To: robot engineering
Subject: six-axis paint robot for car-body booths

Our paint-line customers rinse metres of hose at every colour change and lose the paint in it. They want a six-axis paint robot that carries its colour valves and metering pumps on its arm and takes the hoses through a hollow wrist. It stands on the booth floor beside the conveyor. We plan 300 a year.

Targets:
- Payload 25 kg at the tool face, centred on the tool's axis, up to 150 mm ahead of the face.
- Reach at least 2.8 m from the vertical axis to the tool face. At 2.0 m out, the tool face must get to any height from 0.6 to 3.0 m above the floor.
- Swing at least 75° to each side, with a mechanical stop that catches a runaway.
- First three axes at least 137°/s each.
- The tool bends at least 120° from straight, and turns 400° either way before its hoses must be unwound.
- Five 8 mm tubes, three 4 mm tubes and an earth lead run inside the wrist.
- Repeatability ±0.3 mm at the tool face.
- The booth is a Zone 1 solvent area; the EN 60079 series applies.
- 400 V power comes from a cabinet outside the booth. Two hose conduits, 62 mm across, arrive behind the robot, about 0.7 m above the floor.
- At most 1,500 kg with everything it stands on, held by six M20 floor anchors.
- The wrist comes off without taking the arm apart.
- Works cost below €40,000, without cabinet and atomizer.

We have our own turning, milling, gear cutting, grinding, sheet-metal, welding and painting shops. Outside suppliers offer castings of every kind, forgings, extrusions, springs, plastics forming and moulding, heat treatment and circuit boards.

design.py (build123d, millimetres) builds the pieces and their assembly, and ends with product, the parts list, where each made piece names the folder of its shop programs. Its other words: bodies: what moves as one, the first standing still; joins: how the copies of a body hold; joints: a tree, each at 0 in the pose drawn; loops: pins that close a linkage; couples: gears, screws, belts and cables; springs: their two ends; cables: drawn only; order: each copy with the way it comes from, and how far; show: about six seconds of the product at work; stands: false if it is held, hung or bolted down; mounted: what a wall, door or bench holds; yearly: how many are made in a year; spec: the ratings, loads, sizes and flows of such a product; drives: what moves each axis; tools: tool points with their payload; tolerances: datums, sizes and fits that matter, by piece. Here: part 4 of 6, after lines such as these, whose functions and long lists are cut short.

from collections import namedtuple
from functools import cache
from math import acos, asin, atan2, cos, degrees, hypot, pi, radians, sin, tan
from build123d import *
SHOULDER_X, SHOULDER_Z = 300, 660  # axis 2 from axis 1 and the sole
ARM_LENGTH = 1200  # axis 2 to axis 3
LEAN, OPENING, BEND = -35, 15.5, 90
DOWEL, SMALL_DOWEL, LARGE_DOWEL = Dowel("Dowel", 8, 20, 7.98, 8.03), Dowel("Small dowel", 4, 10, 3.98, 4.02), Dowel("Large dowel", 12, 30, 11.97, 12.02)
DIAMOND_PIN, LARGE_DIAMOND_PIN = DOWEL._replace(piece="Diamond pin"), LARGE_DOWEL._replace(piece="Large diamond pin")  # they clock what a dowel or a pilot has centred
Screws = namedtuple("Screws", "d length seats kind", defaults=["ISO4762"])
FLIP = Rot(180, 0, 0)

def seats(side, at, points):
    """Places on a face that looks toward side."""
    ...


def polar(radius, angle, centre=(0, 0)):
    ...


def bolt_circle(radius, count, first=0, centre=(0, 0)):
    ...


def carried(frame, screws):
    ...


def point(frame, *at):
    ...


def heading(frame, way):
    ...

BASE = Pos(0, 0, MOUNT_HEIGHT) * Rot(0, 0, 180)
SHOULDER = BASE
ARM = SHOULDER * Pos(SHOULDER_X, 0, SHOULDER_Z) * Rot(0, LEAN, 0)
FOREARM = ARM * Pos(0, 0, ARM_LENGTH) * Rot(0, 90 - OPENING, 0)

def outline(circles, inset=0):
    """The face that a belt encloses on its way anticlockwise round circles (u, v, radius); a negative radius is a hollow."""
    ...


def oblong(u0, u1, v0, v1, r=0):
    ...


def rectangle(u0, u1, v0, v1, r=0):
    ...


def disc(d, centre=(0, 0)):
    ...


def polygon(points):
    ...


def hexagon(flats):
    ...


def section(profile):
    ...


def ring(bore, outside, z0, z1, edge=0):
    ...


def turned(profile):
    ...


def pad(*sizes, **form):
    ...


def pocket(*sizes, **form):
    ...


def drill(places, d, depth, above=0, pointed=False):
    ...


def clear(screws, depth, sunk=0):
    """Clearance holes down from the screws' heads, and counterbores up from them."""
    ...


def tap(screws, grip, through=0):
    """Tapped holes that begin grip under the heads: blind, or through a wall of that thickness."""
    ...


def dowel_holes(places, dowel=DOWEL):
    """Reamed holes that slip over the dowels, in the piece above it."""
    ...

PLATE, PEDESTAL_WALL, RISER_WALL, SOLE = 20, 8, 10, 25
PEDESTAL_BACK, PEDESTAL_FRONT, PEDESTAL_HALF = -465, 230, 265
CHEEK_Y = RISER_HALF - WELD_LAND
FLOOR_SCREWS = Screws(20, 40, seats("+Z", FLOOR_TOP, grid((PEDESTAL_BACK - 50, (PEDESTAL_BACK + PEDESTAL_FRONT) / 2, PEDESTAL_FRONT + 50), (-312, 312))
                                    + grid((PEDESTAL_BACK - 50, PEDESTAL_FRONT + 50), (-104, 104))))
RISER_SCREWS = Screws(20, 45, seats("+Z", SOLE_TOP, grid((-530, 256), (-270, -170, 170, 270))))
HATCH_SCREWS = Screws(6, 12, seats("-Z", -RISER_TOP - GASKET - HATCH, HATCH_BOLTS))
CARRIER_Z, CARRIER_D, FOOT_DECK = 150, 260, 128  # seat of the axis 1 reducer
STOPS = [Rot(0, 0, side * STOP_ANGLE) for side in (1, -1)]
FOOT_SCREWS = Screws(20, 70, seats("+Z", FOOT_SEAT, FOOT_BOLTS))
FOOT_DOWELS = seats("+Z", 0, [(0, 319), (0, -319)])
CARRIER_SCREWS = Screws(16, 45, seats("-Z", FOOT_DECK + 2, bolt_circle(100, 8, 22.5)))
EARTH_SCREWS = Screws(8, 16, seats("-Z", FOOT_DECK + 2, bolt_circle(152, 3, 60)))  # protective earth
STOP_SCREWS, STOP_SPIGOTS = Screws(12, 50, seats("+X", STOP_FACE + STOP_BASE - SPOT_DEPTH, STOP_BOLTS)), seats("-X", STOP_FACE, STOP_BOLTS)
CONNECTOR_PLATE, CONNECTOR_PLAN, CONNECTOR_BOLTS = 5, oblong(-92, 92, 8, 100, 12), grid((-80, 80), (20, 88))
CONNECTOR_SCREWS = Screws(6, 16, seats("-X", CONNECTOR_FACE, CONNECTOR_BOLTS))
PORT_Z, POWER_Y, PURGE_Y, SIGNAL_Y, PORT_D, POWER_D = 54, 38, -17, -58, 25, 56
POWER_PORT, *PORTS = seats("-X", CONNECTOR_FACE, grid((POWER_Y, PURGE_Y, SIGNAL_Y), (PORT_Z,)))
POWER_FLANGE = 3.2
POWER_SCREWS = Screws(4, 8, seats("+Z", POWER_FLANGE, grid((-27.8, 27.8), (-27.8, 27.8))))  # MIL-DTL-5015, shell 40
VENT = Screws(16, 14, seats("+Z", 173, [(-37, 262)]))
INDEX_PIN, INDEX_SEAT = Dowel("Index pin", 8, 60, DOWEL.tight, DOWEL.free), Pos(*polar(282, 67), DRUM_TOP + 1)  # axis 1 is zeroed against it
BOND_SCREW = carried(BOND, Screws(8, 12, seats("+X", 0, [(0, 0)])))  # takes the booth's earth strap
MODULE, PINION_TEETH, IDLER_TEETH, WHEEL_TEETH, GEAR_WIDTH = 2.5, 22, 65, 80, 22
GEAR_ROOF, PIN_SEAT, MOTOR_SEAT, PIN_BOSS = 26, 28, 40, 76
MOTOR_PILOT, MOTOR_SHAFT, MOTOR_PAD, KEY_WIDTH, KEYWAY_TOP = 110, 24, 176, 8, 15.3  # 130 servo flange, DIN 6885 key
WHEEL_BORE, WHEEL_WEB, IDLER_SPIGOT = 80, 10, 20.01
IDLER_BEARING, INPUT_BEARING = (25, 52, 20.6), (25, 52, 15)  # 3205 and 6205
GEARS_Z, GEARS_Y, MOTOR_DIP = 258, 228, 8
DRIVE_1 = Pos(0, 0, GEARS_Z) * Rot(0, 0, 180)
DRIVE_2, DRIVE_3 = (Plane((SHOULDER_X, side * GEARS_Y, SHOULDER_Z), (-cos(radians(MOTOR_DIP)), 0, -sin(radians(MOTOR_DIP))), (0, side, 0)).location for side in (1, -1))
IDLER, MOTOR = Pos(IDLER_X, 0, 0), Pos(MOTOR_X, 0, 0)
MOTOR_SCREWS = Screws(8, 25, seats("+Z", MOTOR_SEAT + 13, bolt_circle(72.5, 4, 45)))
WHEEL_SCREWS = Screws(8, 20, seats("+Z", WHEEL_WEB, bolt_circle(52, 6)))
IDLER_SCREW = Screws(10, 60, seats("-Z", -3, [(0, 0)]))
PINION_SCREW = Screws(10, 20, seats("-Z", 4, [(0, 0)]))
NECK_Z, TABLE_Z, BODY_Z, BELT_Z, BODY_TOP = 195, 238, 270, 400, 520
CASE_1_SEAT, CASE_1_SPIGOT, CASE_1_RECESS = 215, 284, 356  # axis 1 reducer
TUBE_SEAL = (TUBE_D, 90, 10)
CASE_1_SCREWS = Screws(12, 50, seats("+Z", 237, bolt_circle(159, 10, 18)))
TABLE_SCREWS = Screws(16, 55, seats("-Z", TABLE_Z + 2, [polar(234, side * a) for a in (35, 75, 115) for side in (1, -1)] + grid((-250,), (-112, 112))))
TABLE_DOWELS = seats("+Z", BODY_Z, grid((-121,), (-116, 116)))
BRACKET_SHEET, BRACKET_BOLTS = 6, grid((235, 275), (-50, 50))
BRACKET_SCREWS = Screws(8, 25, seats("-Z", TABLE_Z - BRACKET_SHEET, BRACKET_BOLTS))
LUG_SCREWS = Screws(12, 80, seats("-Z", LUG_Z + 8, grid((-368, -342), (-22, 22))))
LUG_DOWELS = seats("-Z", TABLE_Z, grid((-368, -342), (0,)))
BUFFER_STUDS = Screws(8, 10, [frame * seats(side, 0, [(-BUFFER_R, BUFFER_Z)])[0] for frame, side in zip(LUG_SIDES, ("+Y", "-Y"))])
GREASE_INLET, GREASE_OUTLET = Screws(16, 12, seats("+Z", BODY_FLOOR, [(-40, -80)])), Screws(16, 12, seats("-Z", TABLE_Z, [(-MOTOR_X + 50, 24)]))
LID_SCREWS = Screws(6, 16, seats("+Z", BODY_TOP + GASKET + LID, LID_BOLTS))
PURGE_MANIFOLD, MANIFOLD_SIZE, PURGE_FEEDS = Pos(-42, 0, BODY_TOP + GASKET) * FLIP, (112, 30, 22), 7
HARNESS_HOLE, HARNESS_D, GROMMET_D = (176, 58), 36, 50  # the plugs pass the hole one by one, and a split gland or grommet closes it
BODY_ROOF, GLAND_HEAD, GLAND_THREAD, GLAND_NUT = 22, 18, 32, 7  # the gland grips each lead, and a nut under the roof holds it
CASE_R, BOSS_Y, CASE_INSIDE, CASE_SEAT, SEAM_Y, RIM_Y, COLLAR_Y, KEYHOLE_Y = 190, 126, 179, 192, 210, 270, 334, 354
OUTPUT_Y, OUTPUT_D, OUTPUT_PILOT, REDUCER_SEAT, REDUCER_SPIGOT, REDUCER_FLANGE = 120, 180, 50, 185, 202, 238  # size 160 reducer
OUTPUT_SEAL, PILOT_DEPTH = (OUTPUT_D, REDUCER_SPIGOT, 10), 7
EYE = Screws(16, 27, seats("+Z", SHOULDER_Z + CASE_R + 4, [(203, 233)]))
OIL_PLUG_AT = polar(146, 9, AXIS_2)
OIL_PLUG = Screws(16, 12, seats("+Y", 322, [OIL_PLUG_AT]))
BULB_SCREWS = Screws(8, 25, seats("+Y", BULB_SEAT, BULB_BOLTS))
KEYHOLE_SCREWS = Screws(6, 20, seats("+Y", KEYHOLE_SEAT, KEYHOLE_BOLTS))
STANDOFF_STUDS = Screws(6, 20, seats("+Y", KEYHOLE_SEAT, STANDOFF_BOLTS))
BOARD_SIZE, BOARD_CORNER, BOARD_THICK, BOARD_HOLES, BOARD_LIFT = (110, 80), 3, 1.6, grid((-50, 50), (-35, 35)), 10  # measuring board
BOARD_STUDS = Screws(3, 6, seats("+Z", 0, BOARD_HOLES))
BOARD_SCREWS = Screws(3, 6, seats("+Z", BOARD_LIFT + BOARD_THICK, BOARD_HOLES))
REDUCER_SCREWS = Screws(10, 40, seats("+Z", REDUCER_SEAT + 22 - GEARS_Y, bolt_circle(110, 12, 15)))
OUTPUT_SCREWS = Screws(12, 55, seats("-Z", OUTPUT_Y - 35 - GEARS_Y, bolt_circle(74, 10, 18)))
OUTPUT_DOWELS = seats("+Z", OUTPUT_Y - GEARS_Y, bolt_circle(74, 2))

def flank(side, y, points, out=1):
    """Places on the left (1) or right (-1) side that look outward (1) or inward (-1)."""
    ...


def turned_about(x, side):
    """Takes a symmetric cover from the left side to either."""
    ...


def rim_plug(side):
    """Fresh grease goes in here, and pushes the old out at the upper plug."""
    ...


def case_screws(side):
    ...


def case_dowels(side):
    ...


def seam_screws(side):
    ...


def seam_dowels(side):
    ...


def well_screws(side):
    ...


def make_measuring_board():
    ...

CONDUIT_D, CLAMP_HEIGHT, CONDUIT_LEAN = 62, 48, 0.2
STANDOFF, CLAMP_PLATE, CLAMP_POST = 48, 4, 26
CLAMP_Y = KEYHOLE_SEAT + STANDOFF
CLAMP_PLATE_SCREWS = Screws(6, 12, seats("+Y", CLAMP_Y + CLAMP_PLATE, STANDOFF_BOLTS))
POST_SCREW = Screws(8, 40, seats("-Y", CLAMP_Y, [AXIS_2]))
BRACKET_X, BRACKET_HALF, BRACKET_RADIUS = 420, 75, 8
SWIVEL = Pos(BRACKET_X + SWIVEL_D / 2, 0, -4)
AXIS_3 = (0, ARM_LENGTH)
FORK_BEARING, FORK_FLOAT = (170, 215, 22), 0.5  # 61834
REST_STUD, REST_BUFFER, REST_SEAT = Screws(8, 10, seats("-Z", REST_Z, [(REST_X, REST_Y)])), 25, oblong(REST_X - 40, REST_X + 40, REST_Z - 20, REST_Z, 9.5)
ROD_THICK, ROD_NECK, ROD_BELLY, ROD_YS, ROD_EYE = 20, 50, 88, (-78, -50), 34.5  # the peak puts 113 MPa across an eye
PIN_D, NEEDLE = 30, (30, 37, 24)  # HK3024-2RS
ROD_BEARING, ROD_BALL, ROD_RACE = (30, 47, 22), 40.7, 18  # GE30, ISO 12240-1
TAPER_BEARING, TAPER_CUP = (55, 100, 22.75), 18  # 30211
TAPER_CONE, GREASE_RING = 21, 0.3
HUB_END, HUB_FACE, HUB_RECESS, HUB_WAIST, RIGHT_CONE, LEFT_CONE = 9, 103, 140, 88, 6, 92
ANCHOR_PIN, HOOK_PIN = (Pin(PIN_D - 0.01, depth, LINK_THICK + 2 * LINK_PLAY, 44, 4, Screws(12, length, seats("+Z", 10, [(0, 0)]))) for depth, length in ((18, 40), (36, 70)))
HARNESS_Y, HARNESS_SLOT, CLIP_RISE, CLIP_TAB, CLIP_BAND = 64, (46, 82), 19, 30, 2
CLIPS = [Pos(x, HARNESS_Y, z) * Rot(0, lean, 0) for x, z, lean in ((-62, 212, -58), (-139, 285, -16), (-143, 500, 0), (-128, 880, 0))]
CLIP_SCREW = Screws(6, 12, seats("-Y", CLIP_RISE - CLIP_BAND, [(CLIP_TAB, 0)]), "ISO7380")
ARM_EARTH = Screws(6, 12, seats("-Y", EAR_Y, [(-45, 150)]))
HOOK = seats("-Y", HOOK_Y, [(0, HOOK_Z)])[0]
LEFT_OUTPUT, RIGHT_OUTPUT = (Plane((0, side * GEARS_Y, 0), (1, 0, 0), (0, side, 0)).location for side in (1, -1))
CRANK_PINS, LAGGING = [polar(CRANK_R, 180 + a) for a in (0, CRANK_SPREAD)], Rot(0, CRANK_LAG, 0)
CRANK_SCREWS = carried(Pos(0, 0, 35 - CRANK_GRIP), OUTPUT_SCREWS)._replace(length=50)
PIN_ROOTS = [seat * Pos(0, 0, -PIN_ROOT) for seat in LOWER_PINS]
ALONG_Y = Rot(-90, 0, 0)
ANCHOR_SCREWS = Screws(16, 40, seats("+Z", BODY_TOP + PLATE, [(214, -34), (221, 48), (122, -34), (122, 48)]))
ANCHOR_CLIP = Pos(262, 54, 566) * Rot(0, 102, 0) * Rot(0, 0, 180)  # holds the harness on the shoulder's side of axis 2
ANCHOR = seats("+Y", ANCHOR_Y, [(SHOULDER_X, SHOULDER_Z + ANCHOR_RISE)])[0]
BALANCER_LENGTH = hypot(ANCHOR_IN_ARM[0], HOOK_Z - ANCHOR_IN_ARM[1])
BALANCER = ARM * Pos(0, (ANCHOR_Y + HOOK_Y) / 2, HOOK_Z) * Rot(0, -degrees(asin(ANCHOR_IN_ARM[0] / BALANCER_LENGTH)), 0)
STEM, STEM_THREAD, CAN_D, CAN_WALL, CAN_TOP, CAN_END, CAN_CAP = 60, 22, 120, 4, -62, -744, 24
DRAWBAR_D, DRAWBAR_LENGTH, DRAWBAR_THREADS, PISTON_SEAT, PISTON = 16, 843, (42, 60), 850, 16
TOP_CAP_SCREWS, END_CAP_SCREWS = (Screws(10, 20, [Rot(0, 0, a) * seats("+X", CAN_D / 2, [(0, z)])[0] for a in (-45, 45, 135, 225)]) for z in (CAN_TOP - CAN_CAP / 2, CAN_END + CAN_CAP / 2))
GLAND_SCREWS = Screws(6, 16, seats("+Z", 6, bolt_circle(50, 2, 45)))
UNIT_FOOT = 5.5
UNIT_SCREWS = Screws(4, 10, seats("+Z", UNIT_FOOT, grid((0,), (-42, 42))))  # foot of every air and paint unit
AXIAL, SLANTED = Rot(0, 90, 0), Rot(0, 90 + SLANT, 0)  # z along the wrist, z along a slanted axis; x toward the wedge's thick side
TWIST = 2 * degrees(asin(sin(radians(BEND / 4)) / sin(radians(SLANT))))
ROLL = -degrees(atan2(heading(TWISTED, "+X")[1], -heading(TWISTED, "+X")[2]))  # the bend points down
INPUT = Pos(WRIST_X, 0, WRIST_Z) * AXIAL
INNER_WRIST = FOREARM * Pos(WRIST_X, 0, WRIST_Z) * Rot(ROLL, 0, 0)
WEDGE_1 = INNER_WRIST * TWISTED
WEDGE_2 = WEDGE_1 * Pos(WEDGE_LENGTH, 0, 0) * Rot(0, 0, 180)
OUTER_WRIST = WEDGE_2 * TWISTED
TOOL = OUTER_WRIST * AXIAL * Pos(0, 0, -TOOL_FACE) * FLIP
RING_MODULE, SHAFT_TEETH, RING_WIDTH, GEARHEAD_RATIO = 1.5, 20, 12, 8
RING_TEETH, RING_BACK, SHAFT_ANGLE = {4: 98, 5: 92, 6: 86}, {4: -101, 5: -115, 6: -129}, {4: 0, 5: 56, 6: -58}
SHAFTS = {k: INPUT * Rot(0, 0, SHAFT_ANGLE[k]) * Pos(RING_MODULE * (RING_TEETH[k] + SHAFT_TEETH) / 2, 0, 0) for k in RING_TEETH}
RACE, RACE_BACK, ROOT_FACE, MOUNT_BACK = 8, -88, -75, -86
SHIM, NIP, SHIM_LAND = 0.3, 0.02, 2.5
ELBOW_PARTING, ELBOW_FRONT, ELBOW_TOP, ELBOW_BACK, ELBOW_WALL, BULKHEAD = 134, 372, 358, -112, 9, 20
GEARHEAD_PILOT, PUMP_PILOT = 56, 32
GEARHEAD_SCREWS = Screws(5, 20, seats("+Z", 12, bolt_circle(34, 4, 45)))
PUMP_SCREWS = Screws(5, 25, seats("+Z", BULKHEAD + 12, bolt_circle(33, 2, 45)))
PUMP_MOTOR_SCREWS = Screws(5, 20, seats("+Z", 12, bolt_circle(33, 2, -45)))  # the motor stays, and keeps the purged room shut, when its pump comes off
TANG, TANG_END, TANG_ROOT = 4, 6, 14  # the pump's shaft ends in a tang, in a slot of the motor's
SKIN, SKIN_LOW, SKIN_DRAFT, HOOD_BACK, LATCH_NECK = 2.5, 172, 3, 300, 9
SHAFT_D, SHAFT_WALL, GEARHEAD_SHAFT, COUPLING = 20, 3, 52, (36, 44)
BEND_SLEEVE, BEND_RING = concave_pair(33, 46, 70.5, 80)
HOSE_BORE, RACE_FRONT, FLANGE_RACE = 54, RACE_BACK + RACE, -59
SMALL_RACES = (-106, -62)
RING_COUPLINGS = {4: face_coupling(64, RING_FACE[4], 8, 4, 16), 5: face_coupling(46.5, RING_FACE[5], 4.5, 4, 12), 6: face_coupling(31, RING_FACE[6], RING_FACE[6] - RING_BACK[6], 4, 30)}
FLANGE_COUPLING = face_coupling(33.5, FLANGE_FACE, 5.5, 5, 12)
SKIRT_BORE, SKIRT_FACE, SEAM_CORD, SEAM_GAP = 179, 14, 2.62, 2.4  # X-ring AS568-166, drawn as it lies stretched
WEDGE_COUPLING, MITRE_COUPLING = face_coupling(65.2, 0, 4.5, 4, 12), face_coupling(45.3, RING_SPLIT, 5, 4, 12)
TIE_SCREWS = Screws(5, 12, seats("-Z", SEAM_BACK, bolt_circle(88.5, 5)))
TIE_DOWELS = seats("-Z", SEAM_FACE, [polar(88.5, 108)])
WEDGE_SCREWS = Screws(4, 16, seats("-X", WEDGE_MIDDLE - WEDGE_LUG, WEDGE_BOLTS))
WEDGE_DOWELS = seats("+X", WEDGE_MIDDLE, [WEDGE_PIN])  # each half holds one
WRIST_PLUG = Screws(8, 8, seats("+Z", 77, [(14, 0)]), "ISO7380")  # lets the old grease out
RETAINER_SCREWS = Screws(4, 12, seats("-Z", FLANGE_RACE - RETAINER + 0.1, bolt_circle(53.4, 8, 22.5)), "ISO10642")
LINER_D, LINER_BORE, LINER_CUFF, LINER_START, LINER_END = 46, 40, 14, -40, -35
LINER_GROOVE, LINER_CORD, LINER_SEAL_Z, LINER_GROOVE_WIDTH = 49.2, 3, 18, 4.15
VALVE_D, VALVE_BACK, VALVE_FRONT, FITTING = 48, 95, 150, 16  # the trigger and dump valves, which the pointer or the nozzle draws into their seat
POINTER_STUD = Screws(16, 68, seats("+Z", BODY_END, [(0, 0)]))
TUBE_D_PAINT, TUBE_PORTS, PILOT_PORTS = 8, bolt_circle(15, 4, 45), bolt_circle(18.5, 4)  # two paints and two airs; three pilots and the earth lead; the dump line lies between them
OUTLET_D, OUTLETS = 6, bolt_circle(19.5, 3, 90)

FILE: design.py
def make_harness_clip():
    with BuildPart() as clip:
        pad(disc(2 * CLIP_RISE - 0.2), "Z", -10, 10)
        pad(rectangle(0, CLIP_TAB + 9, CLIP_RISE - CLIP_BAND, CLIP_RISE), "Z", -10, 10)
        pocket(disc(2 * (CLIP_RISE - CLIP_BAND) + 0.4), "Z", -10, 10)
        clear(CLIP_SCREW, CLIP_BAND)
    return clip.part


def make_rod_bearing_outer_ring():
    with BuildPart() as race:
        revolve(section(ring(0, ROD_BEARING[1], -ROD_RACE / 2, ROD_RACE / 2, 0.6)), Axis.Z)
        Sphere(ROD_BALL / 2 + 0.02, mode=Mode.SUBTRACT)
    return race.part


def make_rod_bearing_inner_ring():
    with BuildPart() as ball:
        revolve(section(ring(*ROD_BEARING[:2], -ROD_BEARING[2] / 2, ROD_BEARING[2] / 2)), Axis.Z)
        Sphere(ROD_BALL / 2, mode=Mode.INTERSECT)
    return ball.part


def make_grease_ring():
    """Clamped under the cone, its sprung rim runs on the cup."""
    bore_r, rim = TAPER_BEARING[0] / 2, TAPER_BEARING[2] - TAPER_CUP
    return turned([(bore_r, -GREASE_RING), (41, -GREASE_RING), (48.3, rim - 1.5), (48.3, rim), (48, rim), (48, rim - 1.3), (40.9, 0), (bore_r, 0)])


def make_ring(bore_d, outside, width, edge=0):
    """Washers, bushes and needle cups."""
    return turned(ring(bore_d, outside, 0, width, edge))


def make_dowel(dowel):
    return turned(ring(0, dowel.d, 0, dowel.length, dowel.d / 10))


def make_diamond_pin(pin):
    """A round shank, and a head that bears on two lands at +y and -y."""
    with BuildPart() as body:
        add(make_dowel(pin))
        head = polygon([(0.4 * pin.d, 0), (0, 0.65 * pin.d), (-0.4 * pin.d, 0), (0, -0.65 * pin.d)])
        pocket(disc(2 * pin.d).cut(head).face(), "Z", pin.length / 2, pin.length)
    return body.part


def make_nut(d, flats, height):
    with BuildPart() as nut:
        pad(hexagon(flats), "Z", 0, height)
        pocket(disc(d), "Z", 0, height)
    return nut.part


def make_circlip(groove, width, lug, thick):
    """Width and lug are negative in a bore."""
    eyes = [polar(groove / 2 + 0.55 * lug, a) for a in (8, 312)]
    with BuildPart() as clip:
        revolve(section(ring(*sorted((groove, groove + 2 * width)), 0, thick)), Axis.Z, 320)
        for at in eyes:
            pad(disc(0.85 * abs(lug), at), "Z", 0, thick)
            pocket(disc(2, at), "Z", 0, thick)
    return clip.part


def make_outer_ring(d, outside, width):
    middle, deep = (d + outside) / 4, (outside - d) / 2
    lip = middle + 0.16 * deep
    return turned([(lip, 0), (outside / 2, 0, 0.4), (outside / 2, width, 0.4), (lip, width), (lip, 0.72 * width), (middle + 0.3 * deep, width / 2), (lip, 0.28 * width)])


def make_inner_ring(d, outside, width):
    """With its balls and cage, drawn as one band."""
    middle, deep = (d + outside) / 4, (outside - d) / 2
    lip, cage = middle - 0.18 * deep, middle + 0.16 * deep - 0.03
    return turned([(d / 2, 0, 0.4), (lip, 0), (lip, 0.28 * width), (cage, 0.28 * width), (middle + 0.3 * deep - 0.03, width / 2),
                   (cage, 0.72 * width), (lip, 0.72 * width), (lip, width), (d / 2, width, 0.4)])


def make_taper_cup():
    return turned([(41.2, 0), (TAPER_BEARING[1] / 2, 0, 1), (TAPER_BEARING[1] / 2, TAPER_CUP), (46, TAPER_CUP)])


def make_taper_cone():
    r, width = TAPER_BEARING[0] / 2, TAPER_BEARING[2]
    return turned([(r, 1.75), (33, 1.75), (33, 4.5), (42.36, 4.5), (45.96, TAPER_CUP), (38.5, 19), (38.5, width), (r, width, 1)])


def make_shaft_seal(d, outside, width):
    r, rim = d / 2, outside / 2 + (0.15 if outside <= 120 else 0.23)  # DIN 3760 press allowance
    return turned([(r + 0.8, 0), (rim, 0, 0.5), (rim, width, 0.5), (rim - 2, width), (rim - 2, 2), (r + 2.5, 2), (r + 2.5, 0.8 * width),
                   (r + 0.8, 0.8 * width), (r, 0.6 * width), (r + 0.8, 0.3 * width)])


def make_plug():
    """Screw plug with a sealing collar."""
    with BuildPart() as plug:
        revolve(section([(0, -OIL_PLUG.length), (8, -OIL_PLUG.length, 1), (8, 0), (11.5, 0), (11.5, 4, 0.6), (0, 4)]), Axis.Z)
        pocket(hexagon(8), "Z", -3, 4)
    return plug.part


def make_eye_bolt():
    with BuildPart() as bolt:
        revolve(section([(0, -EYE.length), (8, -EYE.length, 1.2), (8, 0), (17.5, 0), (17.5, 5.4), (4, 12), (0, 12)]), Axis.Z)
        with Locations(Location((0, 0, 30.5), (90, 0, 0))):
            Torus(24.5, 7)
    return bolt.part


def make_standoff(studs, flats, height, deep):
    with BuildPart() as standoff:
        pad(hexagon(flats), "Z", 0, height)
        pad(disc(studs.d), "Z", -studs.length, 0)
        pocket(disc(studs.d), "Z", height - deep, height)
    return standoff.part


def make_stud(studs, head, height, shoulder=0, play=0):
    """A round head on a threaded stud: buffers and the covers' fasteners, whose shoulder leaves play for the formed wall."""
    r = studs.d / 2
    collar = [(r, -shoulder), (LATCH_NECK / 2, -shoulder), (LATCH_NECK / 2, play)] if shoulder else [(r, 0)]
    return turned([(0, -studs.length), (r, -studs.length, 0.6), *collar, (head / 2, play), (head / 2, height, min(3, height / 3)), (0, height)])


def make_purge_valve():
    return turned([(0, -VENT.length), (8, -VENT.length, 1), (8, 0), (18, 0), (18, 18), (38, 18), (38, 46, 3), (0, 46)])


def make_conduit_clamp():
    with BuildPart() as clamp:
        pad(outline([(-26, 0, 0), (26, 0, 0), (0, CLAMP_HEIGHT, 39)]), "X", -18, 18)
        for x in (-18, 14):
            pad(disc(82, (0, CLAMP_HEIGHT)), "X", x, x + 4)
        pad(rectangle(-12, 12, CLAMP_HEIGHT, CLAMP_HEIGHT + 47, 3), "X", -11, 11)
        pocket(disc(CONDUIT_D + 2, (0, CLAMP_HEIGHT)), "X", -18, 18)
        pocket(disc(8), "Z", 0, 14)
    return clamp.part


def make_conduit_gland():
    with BuildPart() as gland:
        lugs = [(seat.position.X, seat.position.Y, 10) for seat in GLAND_SCREWS.seats]
        pad(outline([lugs[0], (0, 0, 40), lugs[1], (0, 0, 40)]), "Z", 0, 6)
        pad(disc(76), "Z", 0, 32, edge=2)
        pocket(disc(CONDUIT_D + 2), "Z", 4, 32)
        pocket(disc(54), "Z", 0, 32)
        clear(GLAND_SCREWS, 6)
    return gland.part


def make_socket():
    """Bulkhead connector or hose union, with its hexagon in front of the plate."""
    with BuildPart() as socket:
        pad(hexagon(34), "Z", 0, 8)
        pad(disc(30), "Z", 0, 38, edge=2)
        pad(disc(PORT_D), "Z", -16, 0)
        pocket(disc(17), "Z", -16, 38)
    return socket.part


def make_power_socket():
    with BuildPart() as socket:
        pad(rectangle(-34.9, 34.9, -34.9, 34.9, 5), "Z", 0, POWER_FLANGE)
        pad(disc(63.5), "Z", 0, POWER_FLANGE + 22, edge=1)
        pad(disc(POWER_D), "Z", -16, 0)
        pocket(disc(57), "Z", POWER_FLANGE, POWER_FLANGE + 22)
        clear(POWER_SCREWS, POWER_FLANGE)
    return socket.part


def make_reducer_input(bore_d, shaft, start, stub):
    """The input shaft of a reducer, with the flange for its gear wheel."""
    nose = [(16, WHEEL_WEB), (16, PIN_SEAT), (12.5, PIN_SEAT), (12.5, PIN_SEAT + INPUT_BEARING[2], 1), (0, PIN_SEAT + INPUT_BEARING[2])] if stub else [(bore_d / 2, WHEEL_WEB)]
    r = shaft / 2 - 0.05
    with BuildPart() as part:
        revolve(section([(bore_d / 2, start), (r + 5, start), (r + 5, start + 15), (r, start + 15), (r, -12), (61, -12), (61, 0),
                         (WHEEL_BORE / 2 - 0.01, 0), (WHEEL_BORE / 2 - 0.01, WHEEL_WEB, 0.5), *nose]), Axis.Z)
        tap(WHEEL_SCREWS, WHEEL_WEB, through=12)
    return part.part


def make_axis_1_reducer_case():
    r, spigot = CARRIER_D / 2, CASE_1_SPIGOT / 2 - 0.02
    with BuildPart() as case:
        revolve(section([(r, 160), (spigot, 160), (spigot, 185), (173.5, 185, 1), (173.5, CASE_1_SEAT, 1), (spigot, CASE_1_SEAT),
                         (spigot, 240, 1), (r, 240), (r, 215), (r + 5, 210), (r + 5, 190), (r, 185)]), Axis.Z)
        tap(CASE_1_SCREWS, 22, through=30)
    return case.part


def make_axis_1_reducer_carrier():
    r, start = CARRIER_D / 2 - 0.05, GEARS_Z - 70
    with BuildPart() as carrier:
        revolve(section([(38, CARRIER_Z), (r, CARRIER_Z, 1), (r, 185), (r + 5, 190), (r + 5, 210), (r, 215), (r, 244, 1), (48, 244),
                         (48, start + 15.05), (53, start + 15.05), (53, start - 0.05), (38, start - 0.05)]), Axis.Z)
        tap(CARRIER_SCREWS, 20, through=30)
    return carrier.part


def make_arm_reducer_case():
    r, spigot, seat = OUTPUT_D / 2 + 0.05, REDUCER_SPIGOT / 2 - 0.01, REDUCER_SEAT - GEARS_Y
    with BuildPart() as case:
        revolve(section([(r, seat - 47), (spigot, seat - 47, 1), (spigot, seat), (REDUCER_FLANGE / 2, seat, 1), (REDUCER_FLANGE / 2, seat + 22),
                         (r, seat + 22), (r, seat), (r + 5, seat - 5), (r + 5, seat - 20), (r, seat - 25)]), Axis.Z)
        clear(REDUCER_SCREWS, 22)
    return case.part


def make_arm_reducer_output():
    r, face, seat = OUTPUT_D / 2, OUTPUT_Y - GEARS_Y, REDUCER_SEAT - GEARS_Y
    with BuildPart() as output:
        revolve(section([(0, face + PILOT_DEPTH), (OUTPUT_PILOT / 2, face + PILOT_DEPTH), (OUTPUT_PILOT / 2, face, 0.5), (r, face, 1.5),
                         (r, seat - 25), (r + 5, seat - 20), (r + 5, seat - 5), (r, seat), (r, -14, 1),
                         (25, -14), (25, -44.95), (30, -44.95), (30, -60.05), (0, -60.05)]), Axis.Z)
        tap(OUTPUT_SCREWS, 35, through=25)
        dowel_holes(OUTPUT_DOWELS, LARGE_DOWEL)
    return output.part


# servo motors stand on their flange face, with the shaft down: outside, stack length, rotor, brake and resolver (diameter, length)
Servo = namedtuple("Servo", "d length rotor brake resolver")

MAIN_MOTOR, WRIST_MOTOR = Servo(130, 172, 72, (104, 35), (70, 30)), Servo(78, 105, 40, (58, 30), (52, 22))
GEARHEAD_LENGTH = 72
WRIST_SOCKETS, PUMP_SOCKETS = (51, 90), (42, -90)  # radius and z of the block with the keyed power and resolver sockets
HUB_SCREW = Screws(4, 12, seats("+Y", 5, [(11.5, 14 - GEARHEAD_LENGTH)]))


def servo_bore(motor, play=0):
    """The rotor's section from the front bearing to the resolver, or the room for it."""
    r, shaft, end = motor.rotor / 2 + 10 * play, motor.rotor / 5 + play, motor.length + motor.brake[1] + motor.resolver[1] - 5
    return [(shaft, 22 - play), (r, 22 - play), (r, motor.length - 18 + play), (shaft, motor.length - 18 + play), (shaft, end + 10 * play), (0, end + 10 * play)]


def make_main_motor_stator():
    half = MAIN_MOTOR.d / 2
    with BuildPart() as stator:
        pad(rectangle(-half, half, -half, half, 16), "Z", 0, 13)
        pad(outline(oblong(-half, half, -half, half, 60), 3), "Z", 0, MAIN_MOTOR.length, edge=3)
        pad(disc(MOTOR_PILOT - 0.03), "Z", 0, -4)
        pad(rectangle(-half - 22, 0, -26, 26, 5), "Z", 118, 160)  # power and resolver sockets
        revolve(section([(0, -4), (MAIN_MOTOR.rotor / 5 + 0.05, -4), *servo_bore(MAIN_MOTOR, 0.05)]), Axis.Z, mode=Mode.SUBTRACT)
        clear(carried(Pos(0, 0, -MOTOR_SEAT), MOTOR_SCREWS), 13)
    return stator.part


def make_main_motor_rotor():
    end, shoulder = 7.5 - MOTOR_SEAT, 34 - MOTOR_SEAT
    with BuildPart() as rotor:
        revolve(section([(0, end + 22), (5, end + 22), (5, end), (MOTOR_SHAFT / 2, end, 0.5), (MOTOR_SHAFT / 2, shoulder), (MAIN_MOTOR.rotor / 5, shoulder), *servo_bore(MAIN_MOTOR)]), Axis.Z)
        pad(rectangle(8, KEYWAY_TOP - 0.3, -KEY_WIDTH / 2, KEY_WIDTH / 2), "Z", end + 2, shoulder - 2)
    return rotor.part


def make_brake(motor):
    d, length = motor.brake
    return turned(ring(2 * motor.rotor / 5 + 0.2, d, motor.length, motor.length + length, 1))


def make_resolver(motor):
    (d, length), start = motor.resolver, motor.length + motor.brake[1]
    return turned([(motor.rotor / 5 + 0.5, start), (d / 2, start), (d / 2, start + length, 3), (0, start + length), (0, start + length - 4), (motor.rotor / 5 + 0.5, start + length - 4)])


WRIST_MOTOR_SCREWS = Screws(4, 16, seats("+Z", 8, bolt_circle(34, 4, 45)))


def make_wrist_motor_stator():
    with BuildPart() as stator:
        revolve(section(ring(0, WRIST_MOTOR.d, 0, WRIST_MOTOR.length, 1)), Axis.Z)
        pad(disc(49.98), "Z", 0, -3)
        pad(rectangle(-WRIST_SOCKETS[0], -30, -16, 16, 3), "Z", WRIST_SOCKETS[1] - 12, WRIST_SOCKETS[1] + 12)
        revolve(section([(0, -3), (WRIST_MOTOR.rotor / 5 + 0.05, -3), *servo_bore(WRIST_MOTOR, 0.05)]), Axis.Z, mode=Mode.SUBTRACT)
        clear(WRIST_MOTOR_SCREWS, 8)
        drill(WRIST_MOTOR_SCREWS.seats, 12, 0, above=WRIST_MOTOR.length)
    return stator.part


def make_wrist_motor_rotor():
    return turned([(0, -28), (WRIST_MOTOR.rotor / 5, -28, 0.5), *servo_bore(WRIST_MOTOR)])


def make_gearhead_case():
    r, back = WRIST_MOTOR.d / 2, -GEARHEAD_LENGTH
    with BuildPart() as case:
        revolve(section([(25, back), (r, back, 1), (r, 0, 1), (GEARHEAD_PILOT / 2 - 0.01, 0), (GEARHEAD_PILOT / 2 - 0.01, 16, 1), (10.05, 16), (10.05, -11.95), (27.05, -11.95), (27.05, -40.05),
                         (16.05, -40.05), (16.05, back + 22), (19, back + 22), (19, back + 8), (14.05, back + 8), (14.05, back + 4), (25, back + 4)]), Axis.Z)
        tap(GEARHEAD_SCREWS, 12, through=11)
        tap(carried(Pos(0, 0, back) * FLIP, WRIST_MOTOR_SCREWS), 8, through=11)
        drill(HUB_SCREW.seats, 8, 0, above=r)
    return case.part


def make_gearhead_carrier():
    return turned([(0, -19), (6.5, -19), (6.5, -40), (27, -40), (27, -12), (SHAFT_D / 2, -12), (SHAFT_D / 2, GEARHEAD_SHAFT, 1), (0, GEARHEAD_SHAFT)])


def make_gearhead_sun():
    """With the slit hub that clamps the motor's shaft."""
    back = -GEARHEAD_LENGTH
    with BuildPart() as sun:
        revolve(section([(0, back + 29), (8, back + 29), (8, back + 5), (14, back + 5), (14, back + 8.05), (16, back + 8.05), (16, -40.05), (6, -40.05), (6, -20), (0, -20)]), Axis.Z)
        pocket(rectangle(0, 20, -0.5, 0.5), "Z", back, back + 26)
        clear(HUB_SCREW, 5, sunk=12)
        tap(HUB_SCREW, 5, through=16)
    return sun.part


def make_pump_motor():
    with BuildPart() as motor:
        pad(rectangle(-30, 30, -30, 30, 6), "Z", 0, -110)
        pad(disc(52), "Z", 0, -140, edge=3)
        pad(rectangle(-PUMP_SOCKETS[0], 0, -18, 18, 3), "Z", PUMP_SOCKETS[1] - 12, PUMP_SOCKETS[1] + 12)
        pad(disc(PUMP_PILOT - 0.02), "Z", 0, 4)
        pad(disc(16), "Z", 0, TANG_ROOT - 1)
        pocket(rectangle(-10, 10, -TANG / 2 - 0.03, TANG / 2 + 0.03), "Z", TANG_END - 1, TANG_ROOT)
        tap(PUMP_MOTOR_SCREWS, 12, through=11)
    return motor.part


def make_gear_pump():
    with BuildPart() as pump:
        pad(rectangle(-31, 31, -31, 31, 6), "Z", BULKHEAD, BULKHEAD + 12)
        pad(disc(PUMP_PILOT - 0.02), "Z", TANG_ROOT + 1, BULKHEAD + 40)
        pad(disc(12), "Z", TANG_ROOT, BULKHEAD)
        pad(rectangle(-5.5, 5.5, -TANG / 2, TANG / 2), "Z", TANG_ROOT, TANG_END, edge=0.8)
        for start in (40, 53, 66):
            pad(disc(54), "Z", BULKHEAD + start, BULKHEAD + start + 13, edge=1)
        clear(PUMP_SCREWS, 12)
    return pump.part


def make_unit(length, width, height, valves, valve_d):
    """A paint or air unit: a block on a foot, with a row of valve bonnets."""
    with BuildPart() as unit:
        pad(rectangle(-14, 14, -52, 52, 5), "Z", 0, UNIT_FOOT)
        pad(rectangle(-length / 2, length / 2, -width / 2, width / 2, 3), "Z", 0, height)
        with Locations((0, 0, height)), GridLocations(length / valves, 0, valves, 1):
            Cylinder(valve_d / 2, 26, align=(Align.CENTER, Align.CENTER, Align.MIN))
        clear(UNIT_SCREWS, UNIT_FOOT)
    return unit.part


def make_trigger_valve():
    """Compression fittings behind, and outlet spigots in front, whose O-rings are not drawn"""
    with BuildPart() as valve:
        revolve(section(ring(0, VALVE_D, VALVE_BACK, VALVE_FRONT, 1)), Axis.Z)
        for ports, flats in (([*TUBE_PORTS, (0, 0)], 12), (PILOT_PORTS, 7)):
            for at in ports:
                pad(Pos(*at) * hexagon(flats), "Z", VALVE_BACK - FITTING, VALVE_BACK)
        add([Pos(*at) * turned(ring(3, OUTLET_D, VALVE_FRONT, VALVE_FRONT + 8, 0.4)) for at in OUTLETS])
        pocket(disc(POINTER_STUD.d), "Z", VALVE_FRONT - 22, VALVE_FRONT)
    return valve.part


def make_seam_seal():
    return turned(ring(SKIRT_BORE, SKIRT_BORE + 2 * SEAM_CORD, SKIRT_FACE - SEAM_GAP, SKIRT_FACE - SEAM_GAP + SEAM_CORD, 0.5))


def make_battery_unit():
    with BuildPart() as unit:
        add(make_measuring_board())
        pad(rectangle(-42, 42, -30, 30, 5), "Z", 0, 48, edge=3)
    return unit.part


# ---------------------------------------------------------------- every copy's place and body, in the order of assembly
PLACES, BODIES, JOINS, SCREW_SIZES = {}, {"base": []}, [], {}


def copy(piece, at, body):
    PLACES.setdefault(piece, []).append(at)
    name = f"{piece}-{len(PLACES[piece])}"
    BODIES.setdefault(body, []).append(name)
    return name


def last(piece):
    return f"{piece}-{len(PLACES[piece])}" if piece in PLACES else piece


def way_in(frame, way, travel):
    if isinstance(way, list):
        return {"path": [[a - b for a, b in zip(point(frame, *move), point(frame))] for move in way]}
    return {"from": heading(frame, way), "travel": travel}


def put(piece, at, body, way="+Z", travel=80, frame=None, **joins):
    """One step; way is in the piece's own frame unless another is given, and each join names the pieces that it is made with."""
    others = [(last(other), kind) for kind, pieces in joins.items() for other in pieces.split(", ")]
    name = copy(piece, at, body)
    JOINS.extend([name, other, kind] for other, kind in others)
    return {"put": [name], **way_in(frame or at, way, travel)}


def unit(parts, way="+Z", travel=80):
    """The (piece, place, body) parts of one bought unit, in one step."""
    return {"put": [copy(*part) for part in parts], **way_in(parts[0][1], way, travel)}


def several(piece, frame, places, body, travel=40, singly=False, **more):
    steps = [put(piece, frame * place, body, travel=travel, **more) for place in places]
    alike = not singly and all((Vector(step["from"]) - Vector(steps[0]["from"])).length < 1e-6 for step in steps)
    return [{**steps[0], "put": [step["put"][0] for step in steps]}] if alike else steps


def fasten(screws, frame, body, black=False, sunk=2, **more):
    name = f"{'Black ' * black}{'button screw' if screws.kind == 'ISO7380' else 'screw'}".capitalize() + f" M{screws.d}x{screws.length}"
    SCREW_SIZES[name] = screws.kind, screws.d, screws.length
    return several(name, frame, screws.seats, body, screws.length + sunk, **more)


def dowels(frame, places, body, holder, dowel=DOWEL):
    return several(dowel.piece, frame, [place * Pos(0, 0, -dowel.length / 2) for place in places], body, 0.75 * dowel.length, press=holder)


def diamond_pin(frame, centre, place, body, holder, pin=DIAMOND_PIN):
    """Its relieved sides look toward what centres the joint, and away from it."""
    return dowels(frame, [Plane(place.position, place.position - centre.position, heading(place, "+Z")).location], body, holder, pin)


def pin_pair(frame, places, body, holder):
    """A round dowel at the first place, and a diamond pin at the second."""
    return [*dowels(frame, places[:1], body, holder), *diamond_pin(frame, *places, body, holder)]


def bearing(name, at, outer, inner, way="+Z", travel=40):
    return unit([(f"{name} outer ring", at, outer), (f"{name} inner ring", at, inner)], way, travel)


def seated(name, housing=None, shaft=None):
    """The press fits of the last bearing of that name. Its other rings slide on, and are held between shoulders."""
    JOINS.extend([last(f"{name} {part} ring"), last(seat), "press"] for part, seat in (("outer", housing), ("inner", shaft)) if seat)
    return []


def group(name, steps, frame, way="+Z", travel=300):
    return [{"group": name, "steps": steps}, {"put": [f"@{name}"], **way_in(frame, way, travel)}]


def lifted(frame, z):
    return frame * Pos(0, 0, z)


def stand_steps():
    pedestal = [put("Pedestal foot", BASE, "base"),
                *(put("Pedestal side", BASE * Pos(0, y, 0), "base", weld="Pedestal foot") for y in (-PEDESTAL_HALF, PEDESTAL_HALF - PEDESTAL_WALL)),
                *(put("Pedestal end", BASE * Pos(x, 0, 0), "base", weld="Pedestal foot, Pedestal side") for x in (PEDESTAL_BACK, PEDESTAL_FRONT - PEDESTAL_WALL)),
                put("Pedestal top", BASE, "base", weld="Pedestal side, Pedestal end")]
    riser = [put("Riser sole", BASE, "base"), put("Riser back", BASE, "base", weld="Riser sole"),
             *(put("Riser cheek", BASE * Pos(0, y, 0), "base", weld="Riser sole, Riser back") for y in (-CHEEK_Y, CHEEK_Y - RISER_WALL)),
             put("Riser top", BASE, "base", weld="Riser back, Riser cheek"), put("Riser skirt", BASE, "base", "+X", 200, weld="Riser top"),
             *(put(piece, BASE, "base", [(0, 0, -140), (700, 0, 0)]) for piece in ("Hatch gasket", "Foot hatch")),
             *fasten(HATCH_SCREWS, BASE, "base", singly=True, way=[(0, 0, 140), (-700, 0, 0)])]
    JOINS.extend([a, b, "weld"] for a, b in (("Pedestal top-1", "Pedestal side-1"), ("Pedestal top-1", "Pedestal end-1"), ("Pedestal end-1", "Pedestal side-1"),
                                             ("Pedestal end-2", "Pedestal side-1"), ("Riser top-1", "Riser cheek-1")))
    return [put("Anchor plate", BASE, "base"), *group("pedestal", pedestal, BASE), *fasten(FLOOR_SCREWS, BASE, "base", black=True, singly=True),
            *group("riser", riser, BASE), *fasten(RISER_SCREWS, BASE, "base", black=True, singly=True), *dowels(BASE, FOOT_DOWELS, "base", "Riser top"),
            put("Sole seal", BASE, "base")]


def foot_steps():
    sockets = [put("Connector plate", BASE, "base"), put("Power socket", BASE * POWER_PORT, "base"), *fasten(POWER_SCREWS, BASE * POWER_PORT, "base")]
    for name, port in zip(("Purge union", "Signal socket"), PORTS):
        sockets += [put(name, BASE * port, "base"), put("Socket nut", lifted(BASE * port, -CONNECTOR_PLATE) * FLIP, "base")]
    foot = [put("Foot", BASE, "base"), put("Cable tube", BASE, "base", press="Foot"), *fasten(EARTH_SCREWS, BASE, "base"), *fasten(BOND_SCREW, BASE, "base"),
            put("Purge valve", BASE * VENT.seats[0], "base"), *dowels(BASE, [INDEX_SEAT], "base", "Foot", INDEX_PIN),
            put("Connector gasket", BASE, "base", "-X"), *group("sockets", sockets, BASE, "-X", 60), *fasten(CONNECTOR_SCREWS, BASE, "base")]
    for stop in STOPS:
        foot += [put("Axis 1 stop", BASE * stop, "base", "+X"), *fasten(STOP_SCREWS, BASE * stop, "base")]
    return [*group("foot", [*foot, *turntable_steps()], BASE), *fasten(FOOT_SCREWS, BASE, "base", sunk=90, singly=True)]


def wheel_steps(axis, drive):
    return [put("Gear wheel", drive, f"wheel {axis}"), *fasten(WHEEL_SCREWS, drive, f"wheel {axis}")]


def idler_steps(axis, drive):
    at, body = drive * IDLER, f"idler {axis}"
    pin = put("Idler pin", at, "shoulder", "-Z")
    gear = [put("Idler gear", at, body), bearing("Idler bearing", at, body, "shoulder", "-Z"), *seated("Idler bearing", "Idler gear"),
            put("Bore circlip", lifted(at, -2.05), body, "-Z", 20, snap="Idler gear")]
    return [pin, *group(f"idler {axis}", gear, at, "-Z", 80), put("Washer", lifted(at, -3), "shoulder", "-Z"), *fasten(IDLER_SCREW, at, "shoulder")]


def servo_parts(name, at, spin, body, rotor):
    return [(f"{name} stator", at, body), (f"{name} rotor", spin, rotor), (f"{name} brake", at, body), (f"{name} resolver", at, body)]


def motor_steps(axis, drive, sockets):
    spin, rotor = drive * MOTOR * Rot(0, 0, 180 / PINION_TEETH), f"rotor {axis}"
    motor = [unit(servo_parts("Main motor", lifted(drive * MOTOR, MOTOR_SEAT) * Rot(0, 0, sockets), lifted(spin, MOTOR_SEAT), "shoulder", rotor)),
             put("Motor pinion", spin, rotor, "-Z"), put("Washer", lifted(spin, 4), rotor, "-Z"), *fasten(PINION_SCREW, spin, rotor)]
    return [*group(f"motor {axis}", motor, drive), *fasten(MOTOR_SCREWS, drive * MOTOR, "shoulder")]


def board_steps(piece, at, body):
    return [*several("Board standoff", at, BOARD_STUDS.seats, body), put(piece, lifted(at, BOARD_LIFT), body, travel=140), *fasten(BOARD_SCREWS, at, body)]


def turntable_steps():
    drive = SHOULDER * DRIVE_1
    steps = [put("Turntable", SHOULDER, "shoulder"),
             unit([("Axis 1 reducer case", SHOULDER, "shoulder"), ("Axis 1 reducer carrier", BASE, "base"), ("Axis 1 reducer input", drive, "wheel 1")], "-Z"),
             *fasten(CASE_1_SCREWS, SHOULDER, "shoulder"), *wheel_steps(1, drive), *dowels(SHOULDER, TABLE_DOWELS, "shoulder", "Turntable")]
    body = [put("Shoulder body", SHOULDER, "shoulder"), put("Tube seal", lifted(drive, GEAR_ROOF + TUBE_SEAL[2] + 1) * FLIP, "shoulder", press="Shoulder body"), *idler_steps(1, drive),
            put("Screw plug", SHOULDER * GREASE_INLET.seats[0], "shoulder", travel=240)]
    steps += [*group("shoulder body", body, SHOULDER), *fasten(TABLE_SCREWS, SHOULDER, "shoulder"), put("Screw plug", SHOULDER * GREASE_OUTLET.seats[0], "shoulder"),
              *dowels(SHOULDER, LUG_DOWELS, "shoulder", "Turntable", LARGE_DOWEL), put("Stop lug", SHOULDER, "shoulder", "-Z"),
              *fasten(LUG_SCREWS, SHOULDER, "shoulder", sunk=10), *several("Stop buffer", SHOULDER, BUFFER_STUDS.seats, "shoulder")]
    bracket = [put("Conduit bracket", SHOULDER, "shoulder"),
               *(put("Bracket rib", SHOULDER * Pos(0, y, 0), "shoulder", (-1, 0, -1), weld="Conduit bracket") for y in (-BRACKET_HALF, BRACKET_HALF - BRACKET_SHEET)),
               put("Swivel boss", SHOULDER * SWIVEL, "shoulder", "+X", weld="Conduit bracket")]
    steps += [*group("conduit bracket", bracket, SHOULDER, "-Z"), *fasten(BRACKET_SCREWS, SHOULDER, "shoulder")]
    return [*group("turntable", steps, SHOULDER), *fasten(CARRIER_SCREWS, BASE, "base"), *motor_steps(1, drive, 0)]


CRANK = ARM * Rot(0, 90 - OPENING, 0) * LAGGING
ROD_BODIES = "outer rod", "inner rod"
RODS = [ARM * Pos(*point(ARM.inverse() * CRANK, x, y, z)) for y, (x, z) in zip(ROD_YS, CRANK_PINS)]


def drive_steps(side):
    axis, hand, drive, output, driven = (2, "Left", DRIVE_2, ARM * LEFT_OUTPUT, "vertical arm") if side > 0 else (3, "Right", DRIVE_3, CRANK * RIGHT_OUTPUT, "crank")
    drive, out = SHOULDER * drive, (0, side, 0)
    case = [put(f"{hand} gear case", SHOULDER, "shoulder"),
            unit([("Arm reducer case", drive, "shoulder"), ("Arm reducer output", output, driven), ("Arm reducer input", drive, f"wheel {axis}")], travel=120),
            *fasten(REDUCER_SCREWS, drive, "shoulder"), put("Output seal", lifted(drive, BOSS_Y + 2 - GEARS_Y), "shoulder", "-Z", 40, press=f"{hand} gear case"), *wheel_steps(axis, drive)]
    steps = [*pin_pair(SHOULDER, case_dowels(side)[::-1], "shoulder", "Shoulder body"), *group(f"gear case {axis}", case, SHOULDER, out),
             *fasten(case_screws(side), SHOULDER, "shoulder"), *pin_pair(SHOULDER, seam_dowels(side), "shoulder", f"{hand} gear case")]
    housing = [put(f"{hand} drive housing", SHOULDER, "shoulder"), bearing("Input bearing", lifted(drive, PIN_SEAT), "shoulder", f"wheel {axis}", "-Z", 70),
               *seated("Input bearing", f"{hand} drive housing"), *idler_steps(axis, drive)]
    eye = EYE.seats[0].position
    return [*steps, *group(f"drive housing {axis}", housing, SHOULDER, out), *fasten(seam_screws(side), SHOULDER, "shoulder", sunk=12, singly=True), *fasten(well_screws(side), SHOULDER, "shoulder"),
            *motor_steps(axis, drive, 90 * side), put("Screw plug", SHOULDER * flank(side, OIL_PLUG.seats[0].position.Y, [OIL_PLUG_AT])[0], "shoulder"),
            put("Screw plug", SHOULDER * rim_plug(side).seats[0], "shoulder"), put("Eye bolt", SHOULDER * Pos(eye.X, side * eye.Y, eye.Z), "shoulder")]


def roof_steps():
    gland, manifold = SHOULDER * Pos(*HARNESS_HOLE, BODY_TOP), SHOULDER * PURGE_MANIFOLD
    lid = [put("Body lid", SHOULDER, "shoulder"), put("Purge manifold", manifold, "shoulder"), *fasten(UNIT_SCREWS, manifold, "shoulder")]
    return [put("Harness gland", gland, "shoulder"), put("Gland nut", lifted(gland, -BODY_ROOF - GLAND_NUT), "shoulder", [(0, 0, -30), (-200, 0, 0), (0, 0, 450)]),
            put("Lid gasket", SHOULDER, "shoulder", travel=400), *group("body lid", lid, SHOULDER, travel=450), *fasten(LID_SCREWS, SHOULDER, "shoulder")]


def cover_steps(side):
    bulb, keyhole = (SHOULDER * turned_about(x, side) for x in (0, SHOULDER_X))
    post = keyhole * Plane((SHOULDER_X, CLAMP_Y + CLAMP_PLATE, SHOULDER_Z), (-side * CONDUIT_LEAN, 0, 1), (0, 1, 0)).location
    steps = [put("Motor gasket", bulb, "shoulder", "+Y", 220), put("Motor cover", bulb, "shoulder", "+Y", 220), *fasten(BULB_SCREWS, bulb, "shoulder"),
             put("Keyhole gasket", keyhole, "shoulder", "+Y", 220), put("Keyhole cover", keyhole, "shoulder", "+Y", 220), *fasten(KEYHOLE_SCREWS, keyhole, "shoulder"),
             *several("Clamp standoff", keyhole, STANDOFF_STUDS.seats, "shoulder")]
    clamp = [put("Clamp plate", keyhole, "shoulder"), put("Clamp post", post, "shoulder"), put("Conduit clamp", lifted(post, CLAMP_POST), "shoulder"), *fasten(POST_SCREW, keyhole, "shoulder")]
    return [*steps, *group(f"conduit clamp {side + 2}", clamp, keyhole, "+Y"), *fasten(CLAMP_PLATE_SCREWS, keyhole, "shoulder")]


def pin_steps(piece, pin, seat, body, **joins):
    return [put(piece, seat, body, travel=pin.depth + pin.journal, **joins), *fasten(pin.screw, seat, body)]


def needle(frame, body, eye):
    """A needle bearing in the middle of an eye that lies along y."""
    return put("Needle bearing", frame * ALONG_Y * Pos(0, 0, -NEEDLE[2] / 2), body, travel=30, press=eye)


def arm_steps():
    """The arm goes onto the left reducer, and is screwed on through its fork; the right drive follows."""
    left, right = (ARM * Pos(0, 0, ARM_LENGTH) * seats(side, y, [(0, 0)])[0] for side, y in (("+Y", LEFT_CONE - TAPER_BEARING[2]), ("-Y", RIGHT_CONE + TAPER_BEARING[2])))
    elbow = ARM * Pos(0, 0, ARM_LENGTH) * ALONG_Y
    arm = [put("Vertical arm", ARM, "vertical arm"), bearing("Elbow bearing", right, "vertical arm", "forearm", travel=140), put("Bearing spacer", elbow, "forearm", travel=140),
           bearing("Elbow bearing", left, "vertical arm", "forearm", travel=140), put("Elbow seal", ARM * flank(1, HUB_FACE, [AXIS_3], -1)[0], "vertical arm", "-Z", 30, press="Vertical arm"),
           bearing("Fork bearing", lifted(ARM * ALONG_Y, FORK_FLOAT - OUTPUT_Y), "vertical arm", "crank", "-Z"), *seated("Fork bearing", "Vertical arm"),
           put("Centring plug", ARM * ALONG_Y, "vertical arm", press="Vertical arm"), put("Rest buffer", ARM * REST_STUD.seats[0], "vertical arm"),
           *diamond_pin(ARM * LEFT_OUTPUT, Pos(0, 0, OUTPUT_Y - GEARS_Y), OUTPUT_DOWELS[0], "vertical arm", "Vertical arm", LARGE_DIAMOND_PIN),
           *fasten(ARM_EARTH, ARM, "vertical arm", singly=True, way=[(0, 0, 60), (400, 0, 0)])]
    for clip in CLIPS:
        arm += [put("Harness clip", ARM * clip, "vertical arm", [(0, -60, 0), (50, 0, 90), (0, -200, 0)], frame=ARM), *fasten(CLIP_SCREW, ARM * clip, "vertical arm")]
    JOINS.extend([f"Elbow bearing outer ring-{k}", "Vertical arm-1", "press"] for k in (1, 2))
    return [*group("vertical arm", arm, ARM, [(0, -1 - LARGE_DOWEL.length / 2, 0), (0, 0, 600)]), put("Load ring", ARM, "vertical arm", [(0, -40, 0), (400, 0, 0)]),
            *fasten(OUTPUT_SCREWS, ARM * LEFT_OUTPUT, "vertical arm", singly=True), *drive_steps(-1),
            put("Lower crank", CRANK, "crank", [(0, 56, 0), (0, 0, -50), (300, 0, 0)], frame=ARM), *fasten(CRANK_SCREWS, CRANK * RIGHT_OUTPUT, "crank", sunk=40, singly=True),
            *(put("Pin collar", CRANK * root, "crank", [(0, 70, 0), (300, 0, -100)], frame=ARM) for root in PIN_ROOTS)]


def balancer_steps():
    """With the arm swung forward onto its rest, the anchor's screws lie open to a straight driver."""
    drawbar = lifted(BALANCER, -BALANCER_LENGTH)
    anchor = [put("Spring anchor", SHOULDER, "shoulder"), put("Harness clip", SHOULDER * ANCHOR_CLIP, "shoulder", "-Y"), *fasten(CLIP_SCREW, SHOULDER * ANCHOR_CLIP, "shoulder"),
              *group("lower eye", [put("Balancer eye", drawbar, "drawbar"), needle(drawbar, "drawbar", "Balancer eye")], SHOULDER, "+Y"),
              *pin_steps("Anchor pin", ANCHOR_PIN, SHOULDER * ANCHOR, "shoulder")]
    balancer = [put("Balancer guide", BALANCER, "balancer"), put("Guide bush", lifted(BALANCER, CAN_END + 2), "balancer", press="Balancer guide"),
                put("Drawbar", lifted(drawbar, STEM - STEM_THREAD), "drawbar", "-Z", 700), put("Balancer spring", lifted(BALANCER, CAN_END + CAN_CAP), "balancer", travel=700),
                put("Balancer piston", drawbar, "drawbar"), put("Lock nut", lifted(drawbar, PISTON_SEAT + PISTON), "drawbar"),
                put("Lock nut", lifted(drawbar, STEM) * Rot(0, 0, 30), "drawbar", "-Z", 40),
                put("Balancer tube", BALANCER, "balancer", travel=700), *fasten(END_CAP_SCREWS, BALANCER, "balancer"),
                put("Balancer cap", BALANCER, "balancer"), *fasten(TOP_CAP_SCREWS, BALANCER, "balancer"),
                put("Balancer eye", BALANCER * FLIP, "balancer", "-Z"), needle(BALANCER, "balancer", "Balancer eye")]
    return [*group("spring anchor", anchor, SHOULDER, [(0, 0, GLAND_HEAD + 2), (0, -6, 0), (360, 0, 0), (0, 0, -350), (400, 0, -200)]),
            *fasten(ANCHOR_SCREWS, SHOULDER, "shoulder", black=True, singly=True, way=[(0, 0, 46), (-200, 0, 0), (-400, 0, 260)]),
            *group("balancer", balancer, BALANCER, [(0, 0, 24), (7.5, -15, 0), (8.5, -10, 0), (0, -66, 0), (-3.7, -15, 0), (0, 0, 116), (0, -140, 0), (0, 0, 300)]),
            *pin_steps("Hook pin", HOOK_PIN, ARM * HOOK, "vertical arm")]


def screwed(piece, coupling, at, body, turns_with=None):
    """A ring on dowels that are in already, and its screws."""
    return [put(piece, at, turns_with or body, "-Z"), *fasten(coupling.screws, at, body, sunk=6)]


def coupled(piece, coupling, at, body, holder, turns_with=None):
    """A ring on its dowels, and its screws."""
    return [*dowels(at, coupling.dowels, body, holder, SMALL_DOWEL), *screwed(piece, coupling, at, body, turns_with)]


def shimmed(name, at, outer, inner, body):
    """A bearing between its two shims."""
    return [put(f"{name} shim", lifted(at, RACE), body, "-Z"), bearing(f"{name} bearing", at, outer, inner, "-Z"), put(f"{name} shim", lifted(at, -SHIM), body, "-Z")]


def liner_steps(piece, at, body):
    end = [put(piece, at, body), put("Liner seal", lifted(at, LINER_SEAL_Z), body, "-Z"), put("Liner cuff", at, body, "-Z", crimp=piece)]
    return group(piece.lower(), end, at, travel=120)

def wedge_steps():
    halves, ends = [], ((WEDGE_1, INNER_WRIST, "inner", "Bend ring"), (WEDGE_2, OUTER_WRIST, "outer", "Clamp ring"))
    for wedge, housing, end, _ in ends:
        at, mitre = housing * SLANTED, f"{end} mitre"
        pinned = [put("Mitre ring", at, mitre), *dowels(at, MITRE_COUPLING.dowels, mitre, "Mitre ring", SMALL_DOWEL)]  # pressed on the bench, over an anvil
        halves.append([put("Wedge half", wedge, "wedge"), *group(f"{mitre} ring", pinned, wedge, [point(SLANTED, 0, 0, 12), (160, 0, 0)]),
                       *shimmed("Middle", at, "wedge", mitre, mitre), *seated("Middle bearing", shaft="Mitre ring"), *dowels(wedge, WEDGE_DOWELS, "wedge", "Wedge half", SMALL_DOWEL)])
    steps = [*halves[0], put("Liner guard", WEDGE_1, "wedge", "+X"), *group("wedge half", halves[1], WEDGE_1, "+X"),
             *fasten(WEDGE_SCREWS, WEDGE_1, "wedge", black=True), *fasten(WEDGE_SCREWS, WEDGE_2, "wedge", black=True)]
    for k, (wedge, housing, end, clamp) in enumerate(ends, 1):
        at, body = housing * SLANTED, f"{end} wrist"
        tie = [put("Tie ring", at, body), put("Seam seal", at, body), *dowels(at, TIE_DOWELS, body, "Tie ring", SMALL_DOWEL)]
        steps += [*group(f"{end} tie ring", tie, at, "-Z", 80), *shimmed("Slant", at, body, "wedge", body), *coupled(clamp, WEDGE_COUPLING, wedge * SLANTED, "wedge", f"Wedge half-{k}"),
                  *screwed("Turn ring", MITRE_COUPLING, at, f"{end} mitre"), put(f"{end} housing".capitalize(), housing, body, "-Z", frame=at),
                  *fasten(TIE_SCREWS, at, body, black=True, sunk=72)]
    return steps


SLEEVE_TURN = TWIST * BEND_RING.teeth / BEND_SLEEVE.teeth
RING_TURN = {4: ROLL, 5: ROLL + SLEEVE_TURN, 6: ROLL}


def wrist_steps():
    tip, still = OUTER_WRIST * AXIAL, FOREARM * INPUT
    roll, bend, turn = (still * Rot(0, 0, RING_TURN[k]) for k in (4, 5, 6))
    steps = wedge_steps()
    bevel = [put("Flange bevel", tip, "flange"), *shimmed("Flange", lifted(tip, FLANGE_RACE), "outer wrist", "flange", "flange"), *seated("Flange bearing", shaft="Flange bevel")]
    sleeves = [put("Bend sleeve", bend, "bend sleeve"), *shimmed("Middle", lifted(roll, RACE_BACK), "inner wrist", "bend sleeve", "bend sleeve"), *seated("Middle bearing", shaft="Bend sleeve")]
    inner = [put("Turn sleeve", turn, "turn sleeve"), bearing("Small bearing", lifted(roll, SMALL_RACES[1]), "bend sleeve", "turn sleeve", "-Z", 70),
             *seated("Small bearing", shaft="Turn sleeve"), put("Sleeve spacer", turn, "turn sleeve", "-Z")]
    sleeves += [*group("turn sleeve", inner, still, travel=80), *shimmed("Small", lifted(roll, SMALL_RACES[0]), "bend sleeve", "turn sleeve", "turn sleeve"), *seated("Small bearing", shaft="Turn sleeve")]
    liner = liner_steps("Liner sleeve", lifted(turn, LINER_START) * FLIP, "turn sleeve")
    JOINS.append([last("Liner seal"), last("Turn sleeve"), "press"])
    return [*steps, *fasten(WRIST_PLUG, OUTER_WRIST, "outer wrist", black=True), *group("flange bevel", bevel, tip, "-Z", 80),
            put("Bearing retainer", tip, "outer wrist", "-Z"), *fasten(RETAINER_SCREWS, tip, "outer wrist", black=True),
            put("Flange seal", tip, "outer wrist", "-Z"), *coupled("Tool flange", FLANGE_COUPLING, tip, "flange", "Flange bevel"),
            put("Root seal", still, "forearm", "-Z"), put("Wrist mount", FOREARM, "forearm", "-X"),
            bearing("Roll bearing", lifted(roll, RACE_BACK), "forearm", "inner wrist", "-Z"), *seated("Roll bearing", "Wrist mount"), *group("sleeves", sleeves, still, "-Z", 80),
            *coupled("Ring gear 4", RING_COUPLINGS[4], roll, "inner wrist", "Inner housing"), *coupled("Ring gear 5", RING_COUPLINGS[5], bend, "bend sleeve", "Bend sleeve", "ring 5"),
            *coupled("Ring gear 6", RING_COUPLINGS[6], turn, "turn sleeve", "Turn sleeve", "ring 6"), *liner, *liner_steps("Liner collar", lifted(TOOL, LINER_END), "flange")]


def shaft_frame(axis):
    """A wrist shaft, turned so that its pinion meshes with its ring."""
    return FOREARM * SHAFTS[axis] * Rot(0, 0, ((SHAFT_ANGLE[axis] - RING_TURN[axis]) * RING_TEETH[axis] + 180) / SHAFT_TEETH)
